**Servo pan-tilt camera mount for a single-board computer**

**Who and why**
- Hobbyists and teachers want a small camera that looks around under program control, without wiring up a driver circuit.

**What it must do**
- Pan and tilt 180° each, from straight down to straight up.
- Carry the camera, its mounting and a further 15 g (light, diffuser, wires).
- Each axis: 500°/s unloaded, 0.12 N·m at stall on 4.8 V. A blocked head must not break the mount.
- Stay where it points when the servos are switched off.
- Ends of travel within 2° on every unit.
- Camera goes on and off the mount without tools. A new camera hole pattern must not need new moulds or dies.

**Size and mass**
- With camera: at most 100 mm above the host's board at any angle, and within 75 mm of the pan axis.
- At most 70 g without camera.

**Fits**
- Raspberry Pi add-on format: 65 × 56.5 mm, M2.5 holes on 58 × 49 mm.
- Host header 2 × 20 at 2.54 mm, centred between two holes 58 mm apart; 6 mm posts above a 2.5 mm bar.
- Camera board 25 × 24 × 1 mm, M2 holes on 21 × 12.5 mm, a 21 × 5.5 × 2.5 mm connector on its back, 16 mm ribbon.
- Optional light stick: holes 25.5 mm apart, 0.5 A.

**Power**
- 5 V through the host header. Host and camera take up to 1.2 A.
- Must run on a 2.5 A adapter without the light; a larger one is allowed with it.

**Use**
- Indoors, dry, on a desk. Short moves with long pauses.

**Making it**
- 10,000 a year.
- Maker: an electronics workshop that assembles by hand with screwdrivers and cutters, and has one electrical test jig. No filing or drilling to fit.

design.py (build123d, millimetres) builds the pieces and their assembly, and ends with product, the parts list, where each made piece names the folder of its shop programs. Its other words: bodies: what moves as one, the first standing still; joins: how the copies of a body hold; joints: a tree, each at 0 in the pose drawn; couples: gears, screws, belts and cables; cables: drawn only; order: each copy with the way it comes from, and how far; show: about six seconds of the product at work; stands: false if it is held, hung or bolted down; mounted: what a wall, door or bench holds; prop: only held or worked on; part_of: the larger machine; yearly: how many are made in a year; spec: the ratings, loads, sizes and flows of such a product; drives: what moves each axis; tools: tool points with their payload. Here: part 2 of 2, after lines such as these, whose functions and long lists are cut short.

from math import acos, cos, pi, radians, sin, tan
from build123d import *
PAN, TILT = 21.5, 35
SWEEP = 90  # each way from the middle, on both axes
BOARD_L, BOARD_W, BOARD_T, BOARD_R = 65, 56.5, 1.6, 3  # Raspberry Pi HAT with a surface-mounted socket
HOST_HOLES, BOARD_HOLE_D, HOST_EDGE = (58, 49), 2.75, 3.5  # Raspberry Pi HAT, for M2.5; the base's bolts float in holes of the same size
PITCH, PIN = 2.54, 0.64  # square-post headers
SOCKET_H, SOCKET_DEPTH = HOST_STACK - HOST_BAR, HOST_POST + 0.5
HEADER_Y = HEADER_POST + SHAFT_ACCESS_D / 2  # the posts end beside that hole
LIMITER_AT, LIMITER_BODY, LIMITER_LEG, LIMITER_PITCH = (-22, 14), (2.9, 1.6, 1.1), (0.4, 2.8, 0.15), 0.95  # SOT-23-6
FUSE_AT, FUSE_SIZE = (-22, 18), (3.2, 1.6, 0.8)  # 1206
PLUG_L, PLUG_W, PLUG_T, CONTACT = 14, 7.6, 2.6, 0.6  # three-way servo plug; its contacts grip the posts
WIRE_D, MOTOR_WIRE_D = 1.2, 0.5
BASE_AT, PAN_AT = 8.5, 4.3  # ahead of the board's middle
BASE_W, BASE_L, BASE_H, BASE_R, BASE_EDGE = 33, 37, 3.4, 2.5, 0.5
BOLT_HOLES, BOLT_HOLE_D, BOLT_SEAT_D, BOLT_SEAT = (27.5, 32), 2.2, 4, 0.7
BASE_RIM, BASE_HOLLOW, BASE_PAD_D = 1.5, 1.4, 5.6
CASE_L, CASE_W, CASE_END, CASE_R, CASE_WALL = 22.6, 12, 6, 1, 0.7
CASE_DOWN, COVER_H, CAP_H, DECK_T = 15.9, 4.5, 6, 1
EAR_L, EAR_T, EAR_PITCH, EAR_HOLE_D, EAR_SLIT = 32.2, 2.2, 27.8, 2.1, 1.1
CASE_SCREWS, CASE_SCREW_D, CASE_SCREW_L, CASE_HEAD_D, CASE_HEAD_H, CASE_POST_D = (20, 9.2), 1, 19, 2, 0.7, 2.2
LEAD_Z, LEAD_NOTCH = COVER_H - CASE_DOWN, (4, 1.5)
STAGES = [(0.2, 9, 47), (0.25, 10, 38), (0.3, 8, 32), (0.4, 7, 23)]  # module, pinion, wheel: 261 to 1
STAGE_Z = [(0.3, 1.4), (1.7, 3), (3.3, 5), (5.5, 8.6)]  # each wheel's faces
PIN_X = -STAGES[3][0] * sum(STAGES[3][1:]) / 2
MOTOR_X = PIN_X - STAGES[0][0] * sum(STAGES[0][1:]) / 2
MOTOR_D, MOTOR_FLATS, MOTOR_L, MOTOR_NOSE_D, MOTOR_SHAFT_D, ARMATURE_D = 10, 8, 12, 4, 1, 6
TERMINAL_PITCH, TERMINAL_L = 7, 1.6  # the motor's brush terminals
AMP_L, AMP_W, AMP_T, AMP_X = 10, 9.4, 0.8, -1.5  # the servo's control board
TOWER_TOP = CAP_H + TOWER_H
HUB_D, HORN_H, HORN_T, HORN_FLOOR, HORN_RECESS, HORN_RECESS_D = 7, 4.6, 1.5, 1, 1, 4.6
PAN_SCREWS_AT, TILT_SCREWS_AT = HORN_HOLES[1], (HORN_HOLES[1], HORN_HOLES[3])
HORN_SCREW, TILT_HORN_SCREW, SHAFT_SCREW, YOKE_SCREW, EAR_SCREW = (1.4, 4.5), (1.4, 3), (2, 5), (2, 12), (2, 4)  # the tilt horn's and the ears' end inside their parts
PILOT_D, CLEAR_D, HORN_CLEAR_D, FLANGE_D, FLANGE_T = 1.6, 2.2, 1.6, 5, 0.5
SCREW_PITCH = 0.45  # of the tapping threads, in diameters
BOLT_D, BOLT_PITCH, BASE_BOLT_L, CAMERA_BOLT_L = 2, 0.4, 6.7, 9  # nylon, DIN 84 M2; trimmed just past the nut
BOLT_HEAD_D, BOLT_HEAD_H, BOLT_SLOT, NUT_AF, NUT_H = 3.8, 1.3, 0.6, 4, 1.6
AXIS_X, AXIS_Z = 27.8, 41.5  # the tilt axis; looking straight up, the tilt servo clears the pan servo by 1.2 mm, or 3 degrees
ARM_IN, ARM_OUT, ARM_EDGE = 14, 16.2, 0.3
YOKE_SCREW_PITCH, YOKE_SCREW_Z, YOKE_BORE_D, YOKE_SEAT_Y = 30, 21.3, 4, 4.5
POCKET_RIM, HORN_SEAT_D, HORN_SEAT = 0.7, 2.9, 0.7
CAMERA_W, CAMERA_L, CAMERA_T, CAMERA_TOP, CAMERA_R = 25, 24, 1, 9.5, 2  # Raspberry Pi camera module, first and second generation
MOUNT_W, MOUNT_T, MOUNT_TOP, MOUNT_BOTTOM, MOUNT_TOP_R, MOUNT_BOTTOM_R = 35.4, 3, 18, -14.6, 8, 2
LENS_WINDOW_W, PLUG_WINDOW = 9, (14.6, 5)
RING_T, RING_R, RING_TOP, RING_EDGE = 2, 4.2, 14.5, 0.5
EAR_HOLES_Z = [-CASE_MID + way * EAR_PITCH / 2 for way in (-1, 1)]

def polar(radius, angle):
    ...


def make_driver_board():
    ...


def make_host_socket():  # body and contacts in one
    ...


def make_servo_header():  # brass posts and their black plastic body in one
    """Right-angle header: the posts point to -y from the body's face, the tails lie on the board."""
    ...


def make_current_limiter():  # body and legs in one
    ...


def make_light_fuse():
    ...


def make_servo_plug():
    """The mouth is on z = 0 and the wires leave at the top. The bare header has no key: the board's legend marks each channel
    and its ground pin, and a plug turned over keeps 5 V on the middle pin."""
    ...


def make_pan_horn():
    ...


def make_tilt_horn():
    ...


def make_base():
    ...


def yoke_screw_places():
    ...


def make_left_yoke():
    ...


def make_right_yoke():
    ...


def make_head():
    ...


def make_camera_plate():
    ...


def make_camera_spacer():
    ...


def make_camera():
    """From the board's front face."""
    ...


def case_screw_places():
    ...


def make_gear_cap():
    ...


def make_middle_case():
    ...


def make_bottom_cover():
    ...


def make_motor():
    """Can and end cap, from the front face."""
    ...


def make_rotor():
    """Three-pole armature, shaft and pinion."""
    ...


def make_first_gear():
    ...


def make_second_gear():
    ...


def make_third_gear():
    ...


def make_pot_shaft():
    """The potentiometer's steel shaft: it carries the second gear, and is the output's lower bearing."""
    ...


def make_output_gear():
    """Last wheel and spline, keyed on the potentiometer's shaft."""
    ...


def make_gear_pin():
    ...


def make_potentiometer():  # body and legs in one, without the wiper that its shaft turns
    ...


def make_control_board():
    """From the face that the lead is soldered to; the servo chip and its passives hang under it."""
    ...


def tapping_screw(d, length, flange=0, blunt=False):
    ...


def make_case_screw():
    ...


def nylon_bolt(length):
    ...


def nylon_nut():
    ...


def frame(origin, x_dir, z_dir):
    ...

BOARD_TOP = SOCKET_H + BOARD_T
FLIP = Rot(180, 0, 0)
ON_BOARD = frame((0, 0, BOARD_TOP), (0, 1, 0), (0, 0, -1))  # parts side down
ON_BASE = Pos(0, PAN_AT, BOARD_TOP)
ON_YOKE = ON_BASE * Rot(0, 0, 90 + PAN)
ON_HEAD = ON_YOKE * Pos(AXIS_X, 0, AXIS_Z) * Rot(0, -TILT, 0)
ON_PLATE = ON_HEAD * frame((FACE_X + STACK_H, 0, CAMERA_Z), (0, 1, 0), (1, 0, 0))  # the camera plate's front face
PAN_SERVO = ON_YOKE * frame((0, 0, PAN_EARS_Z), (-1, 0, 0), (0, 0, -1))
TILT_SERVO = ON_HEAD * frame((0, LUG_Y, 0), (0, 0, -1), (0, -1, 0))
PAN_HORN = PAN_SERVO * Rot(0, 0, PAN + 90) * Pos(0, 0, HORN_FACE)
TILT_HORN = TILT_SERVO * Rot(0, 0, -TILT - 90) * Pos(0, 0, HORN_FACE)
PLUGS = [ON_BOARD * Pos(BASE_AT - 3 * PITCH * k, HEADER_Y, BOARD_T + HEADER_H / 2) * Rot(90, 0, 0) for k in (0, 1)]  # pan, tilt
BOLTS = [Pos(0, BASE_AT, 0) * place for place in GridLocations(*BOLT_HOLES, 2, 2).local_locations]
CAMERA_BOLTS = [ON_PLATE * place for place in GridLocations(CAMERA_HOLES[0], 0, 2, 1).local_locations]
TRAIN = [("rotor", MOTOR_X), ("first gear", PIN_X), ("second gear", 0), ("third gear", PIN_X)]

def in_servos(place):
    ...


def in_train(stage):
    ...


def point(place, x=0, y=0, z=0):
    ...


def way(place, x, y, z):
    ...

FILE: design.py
# The middle of each flat lead between servo and plug, from the board's underside, and the side that its yellow wire is on
PAN_LEAD = [((0, -26.5, 31), (-5, -1, -2)), ((6.5, -37.5, 24.5), (-4, 1, -2)), ((6.5, -41, 17.5), (-1, 1, 0)), ((-4.5, -45, 11), (-1, 4, 5)),
            ((-23, -47, 6.5), (0, 0, 1)), ((-41.5, -41, 1.5), (0, 0, 1)), ((-49.5, -35, 0.5), (0, 0, 1)), ((-52.5, -28.5, -1), (0, 0, 1)),
            ((-51.5, -23, -2), (0, 0, 1)), ((-46, -20, -2), (0, 0, 1)), ((-38, -22, -2), (0, 0, 1)), ((-33, -28.5, -1.5), (0, 0, 1)),
            ((-28, -35.5, -0.5), (0, 0, 1)), ((-23, -40.5, 2), (0, 0, 1)), ((-17, -42, 6), (0, 0, 1)), ((-10, -39, 8.5), (0, 0, 1)),
            ((-6, -32.5, 8.5), (0, 0, 1)), ((-3.5, -23, 6.5), (-1, 0, 3)), ((-3.5, -16.5, 3), (-1, 1, 1)), ((-6.5, -15, -1), (-2, 1, 1)),
            ((-13, -16.5, -3), (-3, 4, 4)), ((-19, -15, -2), (0, 5, 3)), ((-23, -8, -1), (4, 4, 1)), ((-21.5, 1, -2), (2, -1, 2)),
            ((-16.5, 6, -2), (0, -2, 1))]
TILT_LEAD = [((-22, 30.5, 21.5), (-3, 4, 0)), ((-41.5, 14, 9), (-4, 4, -3)), ((-53.5, 1, 4), (-1, 0, -3)), ((-57, -8.5, 1), (2, 0, -5)),
             ((-56.5, -18, -1.5), (2, 0, -5)), ((-55, -29, -2.5), (2, 2, -5)), ((-50.5, -36.5, -2.5), (2, 2, -5)), ((-36.5, -43, -2.5), (0, 1, -3)),
             ((-25, -41.5, -2), (0, 0, -1)), ((-14.5, -39, 0), (0, 0, -1)), ((-7, -37.5, 3.5), (2, -2, -5)), ((-1, -33, 5), (1, -1, -1)),
             ((3, -26, 5), (1, 0, 0)), ((5, -18.5, 3), (1, 0, 0)), ((4, -14, 0), (4, 0, 1)), ((-0.5, -11.5, -3), (1, 1, 0)),
             ((-8, -13.5, -3.5), (1, 4, 2)), ((-15.5, -14, -3), (1, 3, 3)), ((-20.5, -10.5, -2.5), (4, 3, 5)), ((-21, -4, -2), (5, -4, 5)),
             ((-17, 0, -1.5), (-1, -3, 1))]


def lead(body, servo, route, plug):
    """Yellow, red and brown wire, from the servo's control board to the plug's contacts."""
    stations = [(body, point(servo, x, 0, LEAD_Z), way(servo, 0, 1, 0), WIRE_D) for x in (AMP_X + AMP_L / 2 - 1, CASE_END + 1)]
    stations += [("base" if k else "yoke", point(Pos(0, 0, SOCKET_H), *at), side, WIRE_D) for k, (at, side) in enumerate(route)]
    stations += [("base", point(plug, z=z), way(plug, -1, 0, 0), PITCH) for z in (PLUG_L + 1, PLUG_L - 2)]
    middle = [Vector(at) for _, at, _, _ in stations]
    legs = [(b - a).normalized() for a, b in zip(middle, middle[1:])]
    headings = [legs[0], legs[0], *[(a + b).normalized() for a, b in zip(legs[1:-2], legs[2:-1])], legs[-1], legs[-1]]
    across = [heading.cross(Vector(side)).cross(heading).normalized() * pitch for (_, _, side, pitch), heading in zip(stations, headings)]
    return [{"d": WIRE_D, "finish": colour, "through": [[station[0], [round(v, 2) for v in at + side * k], [round(v, 3) for v in heading]]
                                                        for station, at, side, heading in zip(stations, middle, across, headings)]}
            for k, colour in ((1, "#ffc400 plastic"), (0, "#d8202a plastic"), (-1, "#5a2a2a plastic"))]


def motor_wires(body, servo):
    """From under the servo's control board to the motor's terminals."""
    pad, terminal = (AMP_X - AMP_L / 4, LEAD_Z - WIRE_D / 2 - AMP_T - MOTOR_WIRE_D / 2), (MOTOR_X, -DECK_T - MOTOR_L - TERMINAL_L / 2)
    return [{"d": MOTOR_WIRE_D, "finish": colour,
             "through": [[body, point(servo, x, side * TERMINAL_PITCH / 2, z), way(servo, -1, 0, 0)] for x, z in (pad, terminal)]}
            for side, colour in ((1, "red plastic"), (-1, "black plastic"))]


if __name__ == "__main__":
    gear_cap, middle_case, bottom_cover, case_screw = make_gear_cap(), make_middle_case(), make_bottom_cover(), make_case_screw()
    motor, rotor, gear_pin, potentiometer, control_board = make_motor(), make_rotor(), make_gear_pin(), make_potentiometer(), make_control_board()
    first_gear, second_gear, third_gear, output_gear = make_first_gear(), make_second_gear(), make_third_gear(), make_output_gear()
    horn_screw, shaft_screw, yoke_screw = tapping_screw(*HORN_SCREW), tapping_screw(*SHAFT_SCREW, blunt=True), tapping_screw(*YOKE_SCREW)
    ear_screw, tilt_horn_screw = tapping_screw(*EAR_SCREW, FLANGE_D, blunt=True), tapping_screw(*TILT_HORN_SCREW, blunt=True)
    pot_shaft, plug = make_pot_shaft(), make_servo_plug()
    base_bolt, camera_bolt, base_nut, camera_nut = nylon_bolt(BASE_BOLT_L), nylon_bolt(CAMERA_BOLT_L), nylon_nut(), nylon_nut()
    assembly = Compound(children=[
        ON_BOARD * make_driver_board(),  # Driver board-1
        ON_BOARD * Pos(0, HOST_HOLES[1] / 2, BOARD_T) * make_host_socket(),  # Host socket-1
        ON_BOARD * Pos(BASE_AT, HEADER_Y, BOARD_T) * make_servo_header(),  # Servo header-1
        ON_BOARD * Pos(*LIMITER_AT, BOARD_T) * make_current_limiter(),  # Current limiter-1
        ON_BOARD * Pos(*FUSE_AT, BOARD_T) * make_light_fuse(),  # Light fuse-1
        *[place * plug for place in PLUGS],  # Servo plug
        ON_BASE * make_base(),  # Base-1
        *[place * Pos(0, 0, BOARD_TOP + BASE_H - BOLT_SEAT) * Rot(0, 0, 90 * (k == 0)) * base_bolt for k, place in enumerate(BOLTS)],  # Base bolt
        *[place * Pos(0, 0, SOCKET_H) * FLIP * base_nut for place in BOLTS],  # Base nut
        PAN_HORN * make_pan_horn(),  # Pan horn-1
        TILT_HORN * make_tilt_horn(),  # Tilt horn-1
        *[PAN_HORN * Pos(*polar(PAN_SCREWS_AT, k * pi / 2), BASE_H - BASE_HOLLOW) * horn_screw for k in range(4)],  # Horn screw
        *[ON_YOKE * frame((AXIS_X - r, -ARM_IN - HORN_SEAT, AXIS_Z), (1, 0, 0), (0, 1, 0)) * tilt_horn_screw for r in TILT_SCREWS_AT],  # Tilt horn screw
        *[place * Pos(0, 0, -HORN_RECESS) * shaft_screw for place in (PAN_HORN, TILT_HORN)],  # Shaft screw
        ON_YOKE * make_left_yoke(),  # Left yoke half-1
        ON_YOKE * make_right_yoke(),  # Right yoke half-1
        *[ON_YOKE * frame((x, YOKE_SEAT_Y, z), (1, 0, 0), (0, 1, 0)) * yoke_screw for x, z in yoke_screw_places()],  # Yoke screw
        ON_HEAD * make_head(),  # Head-1
        *[TILT_SERVO * Pos(-z, 0, EAR_T) * ear_screw for z in EAR_HOLES_Z],  # Ear screw
        ON_PLATE * Pos(0, 0, -MOUNT_T) * make_camera_plate(),  # Camera plate-1
        ON_PLATE * Pos(0, 0, -2 * MOUNT_T) * make_camera_spacer(),  # Camera spacer-1
        ON_PLATE * Pos(0, 0, -2 * MOUNT_T) * make_camera(),  # Camera-1
        *[place * Rot(0, 0, 90) * camera_bolt for place in CAMERA_BOLTS],  # Camera bolt
        *[place * Pos(0, 0, -2 * MOUNT_T - CAMERA_T) * FLIP * camera_nut for place in CAMERA_BOLTS],  # Camera nut
        *[place * gear_cap for place in in_servos(Pos())],  # Servo gear cap
        *[place * middle_case for place in in_servos(Pos())],  # Servo case
        *[place * bottom_cover for place in in_servos(Pos())],  # Servo bottom cover
        *[place * corner * FLIP * case_screw for place in in_servos(Pos(0, 0, CASE_HEAD_H - CASE_DOWN)) for corner in case_screw_places()],  # Servo case screw
        *[place * motor for place in in_servos(Pos(MOTOR_X, 0, -DECK_T))],  # Servo motor
        *[place * gear_pin for place in in_servos(Pos(PIN_X, 0, -2 * DECK_T))],  # Servo gear pin
        *[place * potentiometer for place in in_servos(Pos(0, 0, -DECK_T))],  # Servo potentiometer
        *[place * control_board for place in in_servos(Pos(AMP_X, 0, LEAD_Z - WIRE_D / 2))],  # Servo control board
        *[place * rotor for place in in_train(0)],  # Servo rotor
        *[place * first_gear for place in in_train(1)],  # Servo first gear
        *[place * second_gear for place in in_train(2)],  # Servo second gear
        *[place * third_gear for place in in_train(3)],  # Servo third gear
        *[place * output_gear for place in in_train(4)],  # Servo output gear
        *[place * pot_shaft for place in in_train(4)],  # Servo potentiometer shaft
    ])

STALL = 0.12  # N m at 4.8 V
SERVO = f"hobby servo micro 9 g, 4.8 V, {STALL} N m, 261 to 1 plastic gears, with potentiometer"
BLUE, NYLON, ACRYLIC = "#1424b4 translucent plastic", "#222226 plastic", "#2c2c30 plastic"
INSIDE = ["Servo gear cap", "Servo case", "Servo bottom cover", "Servo motor", "Servo gear pin", "Servo potentiometer", "Servo control board"]


def copies(name, *numbers):
    return [f"{name}-{n}" for n in numbers]


def servo_fixed(n):
    return [f"{name}-{n}" for name in INSIDE] + copies("Servo case screw", *range(4 * n - 3, 4 * n + 1))


def servo_output(n):
    return [f"Servo output gear-{n}", f"Servo potentiometer shaft-{n}"]


def servo_whole(n):
    return servo_fixed(n) + [f"Servo {name}-{n}" for name, _ in TRAIN] + servo_output(n)


def thread(male, d, pitch, start, end):
    return {"male": male, "d": d, "pitch": pitch, "from": start, "to": end}


def servo_part(material, finish, grams):
    return {"bought": SERVO, "material": material, "finish": finish, "grams": grams}


def plastics_screw(kind, size, grams):
    d, length = size
    return {"bought": f"{kind} {d} x {length}", "material": "steel", "finish": "zinc steel", "grams": grams,
            "threads": [thread(True, d, -SCREW_PITCH * d, [0, 0, 0], [0, 0, -length])]}


def bought_bolt(colour, length, grams):
    return {"bought": "nylon slotted cheese head screw DIN 84 M2, its end trimmed after fitting", "material": "PA6", "finish": f"{colour} plastic", "grams": grams,
            "threads": [thread(True, BOLT_D, BOLT_PITCH, [0, 0, 0], [0, 0, -length])]}


def bought_nut(colour):
    return {"bought": "nylon nut DIN 934 M2", "material": "PA6", "finish": f"{colour} plastic", "grams": 0.02,
            "threads": [thread(False, BOLT_D, BOLT_PITCH, [0, 0, 0], [0, 0, NUT_H])]}


def step(what, place=Pos(), towards=None, travel=30):
    return {"put": what, **({"from": way(place, *towards), "travel": travel} if towards else {})}


AXES = [("pan", "yoke", 1, PAN_SERVO, 1), ("tilt", "head", 2, TILT_SERVO, -1)]  # joint, carrier, servo, its place, sense of its output
LEFT, RIGHT, ABOVE, BELOW, AHEAD = (0, 1, 0), (0, -1, 0), (0, 0, 1), (0, 0, -1), (1, 0, 0)

product = {
    "name": "Pan-tilt camera mount on a driver board",
    "yearly": 10000,
    "pieces": {
        "Driver board": {"folder": "driver_board", "material": "FR4", "finish": "#17181a plastic"},
        "Base": {"folder": "base", "material": "PA6", "finish": NYLON},
        "Left yoke half": {"folder": "left_yoke", "material": "PA6", "finish": NYLON},
        "Right yoke half": {"folder": "right_yoke", "material": "PA6", "finish": NYLON},
        "Head": {"folder": "head", "material": "PA6", "finish": NYLON},
        "Camera plate": {"folder": "camera_plate", "material": "acrylic", "finish": ACRYLIC},
        "Camera spacer": {"folder": "camera_spacer", "material": "acrylic", "finish": ACRYLIC},
        "Camera": {"bought": "Raspberry Pi camera module 2, 25 x 24", "material": "FR4", "finish": "#0c0d10 plastic", "grams": 3, "prop": True},
        "Host socket": {"bought": f"socket 2 x 20, 2.54 mm, surface mount, {SOCKET_H} mm high, 3 A a contact", "material": "PBT-GF30", "finish": "black plastic", "grams": 3.6},
        "Servo header": {"bought": "pin header 1 x 9, 2.54 mm, right angle, surface mount, 3 A a pin", "material": "brass", "finish": "brass", "grams": 0.6},
        "Current limiter": {"bought": "adjustable current-limit switch SOT-23-6, set to 1.12 A, true to 0.1 A", "material": "FR4", "finish": "black plastic", "grams": 0.01},
        "Light fuse": {"bought": "resettable fuse 1206, 6 V, holds 0.75 A, trips at 1.5 A", "material": "FR4", "finish": "green plastic", "grams": 0.01},
        "Servo plug": {"bought": "servo lead plug, 3-way, 2.54 mm, 3 A", "material": "PA6", "finish": "black plastic", "grams": 0.4},
        "Base bolt": bought_bolt("black", BASE_BOLT_L, 0.04),
        "Base nut": bought_nut("black"),
        "Camera bolt": bought_bolt("white", CAMERA_BOLT_L, 0.05),
        "Camera nut": bought_nut("white"),
        "Pan horn": {"bought": "cross horn for a 9 g servo, 20 teeth, long arms clipped", "material": "acetal (POM)", "finish": "white plastic", "grams": 0.35},
        "Tilt horn": {"bought": "single-arm horn for a 9 g servo, 20 teeth", "material": "acetal (POM)", "finish": "white plastic", "grams": 0.25},
        "Horn screw": {"bought": f"TAPPING {HORN_SCREW[0]}x{HORN_SCREW[1]}"},
        "Tilt horn screw": plastics_screw("blunt pan-head tapping screw", TILT_HORN_SCREW, 0.08),
        "Shaft screw": plastics_screw("blunt pan-head tapping screw", SHAFT_SCREW, 0.24),
        "Yoke screw": {"bought": f"TAPPING {YOKE_SCREW[0]}x{YOKE_SCREW[1]}"},
        "Ear screw": plastics_screw("blunt flange-head tapping screw", EAR_SCREW, 0.25),
        "Servo gear cap": servo_part("PC", BLUE, 0.95),
        "Servo case": servo_part("PC", BLUE, 0.9),
        "Servo bottom cover": servo_part("PC", BLUE, 0.45),
        "Servo case screw": servo_part("steel", "zinc steel", 0.13),
        "Servo motor": servo_part("steel", "zinc steel", 2.6),
        "Servo gear pin": servo_part("steel", "steel", 0.1),
        "Servo potentiometer": servo_part("PBT-GF30", "black plastic", 0.6),
        "Servo potentiometer shaft": servo_part("steel", "steel", 0.1),
        "Servo control board": servo_part("FR4", "green plastic", 0.35),
        "Servo rotor": servo_part("copper", "copper", 1.4),
        "Servo first gear": servo_part("acetal (POM)", "white plastic", 0.12),
        "Servo second gear": servo_part("acetal (POM)", "white plastic", 0.14),
        "Servo third gear": servo_part("acetal (POM)", "white plastic", 0.19),
        "Servo output gear": servo_part("acetal (POM)", "white plastic", 0.38),
    },
    "bodies": {
        "base": ["Driver board-1", "Base-1", *servo_output(1)],
        "yoke": ["Left yoke half-1", "Right yoke half-1", *copies("Yoke screw", 1, 2), *servo_fixed(1),
                 "Tilt horn-1", *copies("Tilt horn screw", 1, 2), "Shaft screw-2", *servo_output(2)],
        "head": ["Head-1", *copies("Ear screw", 1, 2), *servo_fixed(2),
                 "Camera plate-1", "Camera spacer-1", "Camera-1", *copies("Camera bolt", 1, 2), *copies("Camera nut", 1, 2)],
        **{f"{joint} {name}": [f"Servo {name}-{n}"] for joint, _, n, _, _ in AXES for name, _ in TRAIN},
    },
    "joins": [["Host socket-1", "Driver board-1", "solder"], ["Servo header-1", "Driver board-1", "solder"],
              ["Current limiter-1", "Driver board-1", "solder"], ["Light fuse-1", "Driver board-1", "solder"],
              ["Servo plug-1", "Servo header-1", "press"], ["Servo plug-2", "Servo header-1", "press"],  # sprung contacts, pulled off by hand
              ["Camera plate-1", "Head-1", "snap"]],
    "joints": [
        {"name": "pan", "type": "hinge", "on": "base", "moves": "yoke", "at": point(PAN_SERVO, z=TOWER_TOP), "axis": [0, 0, 1], "range": [-SWEEP - PAN, SWEEP - PAN]},
        {"name": "tilt", "type": "hinge", "on": "yoke", "moves": "head", "at": point(ON_HEAD), "axis": way(ON_YOKE, *RIGHT), "range": [-SWEEP - TILT, SWEEP - TILT]},
        *[{"name": f"{joint} {name}", "type": "hinge", "on": carrier, "moves": f"{joint} {name}", "at": point(place, x, 0, STAGE_Z[k][0]), "axis": way(place, *ABOVE)}
          for joint, carrier, _, place, _ in AXES for k, (name, x) in enumerate(TRAIN)],
    ],
    "couples": [{"follows": f"{joint} {TRAIN[k][0]}", "drive": f"{joint} {TRAIN[k + 1][0]}" if k < 3 else joint,
                 "ratio": -STAGES[k][2] / STAGES[k][1] * (sense if k == 3 else 1),
                 "between": [f"Servo {TRAIN[k][0]}-{n}", f"Servo {TRAIN[k + 1][0] if k < 3 else 'output gear'}-{n}"]}
                for joint, _, n, _, sense in AXES for k in (3, 2, 1, 0)],
    # Peak is the stall torque, speed that without load. No lasting torque is given for such servos: a third of the stall is taken
    "drives": [{"joint": joint, "by": [f"Servo gear cap-{n}", f"Servo output gear-{n}"], "rated": round(STALL / 3, 2), "peak": STALL, "speed": 500, "brake": False} for joint, _, n, _, _ in AXES],
    # The payload is what the user adds to the plates: light stick, diffuser, wires and ribbon
    "tools": [{"on": "Camera plate-1", "at": point(ON_PLATE, 0, LENS_WINDOW_W / 2), "payload_kg": 0.015}],
    # Rails, both from the host through the socket: 3.3 V, 50 mA (pins 1 and 17) for the EEPROM; 5 V, 2.8 A (pins 2 and 4) for the
    # controller, the servos and the light. That is what a 4 A adapter leaves when host and camera take 1.2 A; the board's peak,
    # with both servos stalled and the light full on, is 1.77 A, as the limiter holds the servos' feed to 1.22 A.
    # The usual 2.5 A adapter does without the light only: the controller
    # ramps each move and starts the servos in turn, so they take 0.5 A each, 2.25 A in all.
    # Pan servo, 1 A stalled: pulses from the controller's RC5 on header channel 1, through the first lead. Tilt servo, 1 A: RC4,
    # channel 2, the second lead. Channel 3 (RA4) is for a light of 0.5 A, behind its fuse. Each motor and potentiometer hangs on its servo's own
    # control board. The controller reads the host's 3.3 V I2C with its SMBus thresholds (high from 2.1 V), and stops a servo's
    # pulses 2 s after its last command. There is no brake, fan or stop button.
    # The limiter holds down a short circuit in a servo's lead, and the resettable fuse one in the light's.
    "cables": [*lead("yoke", PAN_SERVO, PAN_LEAD, PLUGS[0]), *lead("head", TILT_SERVO, TILT_LEAD, PLUGS[1]),
               *motor_wires("yoke", PAN_SERVO), *motor_wires("head", TILT_SERVO)],

    "order": [
        step(["Driver board-1"]),
        step(["Host socket-1", "Servo header-1", "Current limiter-1", "Light fuse-1"], towards=BELOW),
        {"group": "foot", "steps": [
            step(["Base-1"]),
            step(["Pan horn-1"], towards=ABOVE),
            step(copies("Horn screw", 1, 2, 3, 4), towards=BELOW),
        ]},
        step(["@foot"], towards=ABOVE),
        step(copies("Base bolt", 1, 2, 3, 4), towards=ABOVE),
        step(copies("Base nut", 1, 2, 3, 4), towards=BELOW),
        {"group": "yoke", "steps": [  # built up on the right half, one fit at a time
            step(["Right yoke half-1"]),
            step(["Tilt horn-1"], ON_YOKE, RIGHT),
            step(copies("Tilt horn screw", 1, 2), ON_YOKE, LEFT),
            step(servo_whole(2), ON_YOKE, LEFT, 50),
            step(["Shaft screw-2"], ON_YOKE, RIGHT),
            step(servo_whole(1), ON_YOKE, LEFT),
            step(["Left yoke half-1"], ON_YOKE, LEFT),
            step(copies("Yoke screw", 1, 2), ON_YOKE, LEFT),
            {"put": ["Head-1"], "path": [way(ON_HEAD, 0, RING_T + 0.5, 0), way(ON_HEAD, 30, 0, 0)]},  # from the front, then sideways onto stub and ears
            step(copies("Ear screw", 1, 2), ON_YOKE, RIGHT),
        ]},
        step(["@yoke"], towards=ABOVE),
        step(["Shaft screw-1"], towards=BELOW),  # through the board's access hole
        step(["Servo plug-1"], ON_BOARD, RIGHT, 40),
        step(["Servo plug-2"], ON_BOARD, RIGHT, 40),  # now the end pulses are set
        {"group": "camera mount", "steps": [
            step(["Camera plate-1"]),
            step(["Camera spacer-1"], ON_PLATE, BELOW),
            step(["Camera-1"], ON_PLATE, BELOW),
            step(copies("Camera bolt", 1, 2), ON_PLATE, ABOVE),
            step(copies("Camera nut", 1, 2), ON_PLATE, BELOW),
        ]},
        step(["@camera mount"], ON_HEAD, AHEAD),
    ],
    "show": [{"move": {"pan": -PAN, "tilt": -TILT}, "seconds": 1}, {"move": {"pan": 75 - PAN, "tilt": -20 - TILT}, "seconds": 1},
             {"move": {"pan": -75 - PAN, "tilt": 10 - TILT}, "seconds": 1.6}, {"move": {"pan": -30 - PAN, "tilt": 85 - TILT}, "seconds": 1},
             {"move": {"pan": -PAN, "tilt": -45 - TILT}, "seconds": 1.2}, {"move": {"pan": 0, "tilt": 0}, "seconds": 1}],
    "stands": False,
    "mounted": ["Driver board-1", "Host socket-1"],
    "part_of": "Raspberry Pi",
    "spec": {"grams": 53 + 6, "volts": 5, "loads": [{"joint": joint, "newton_metres": STALL} for joint, *_ in AXES]},
}
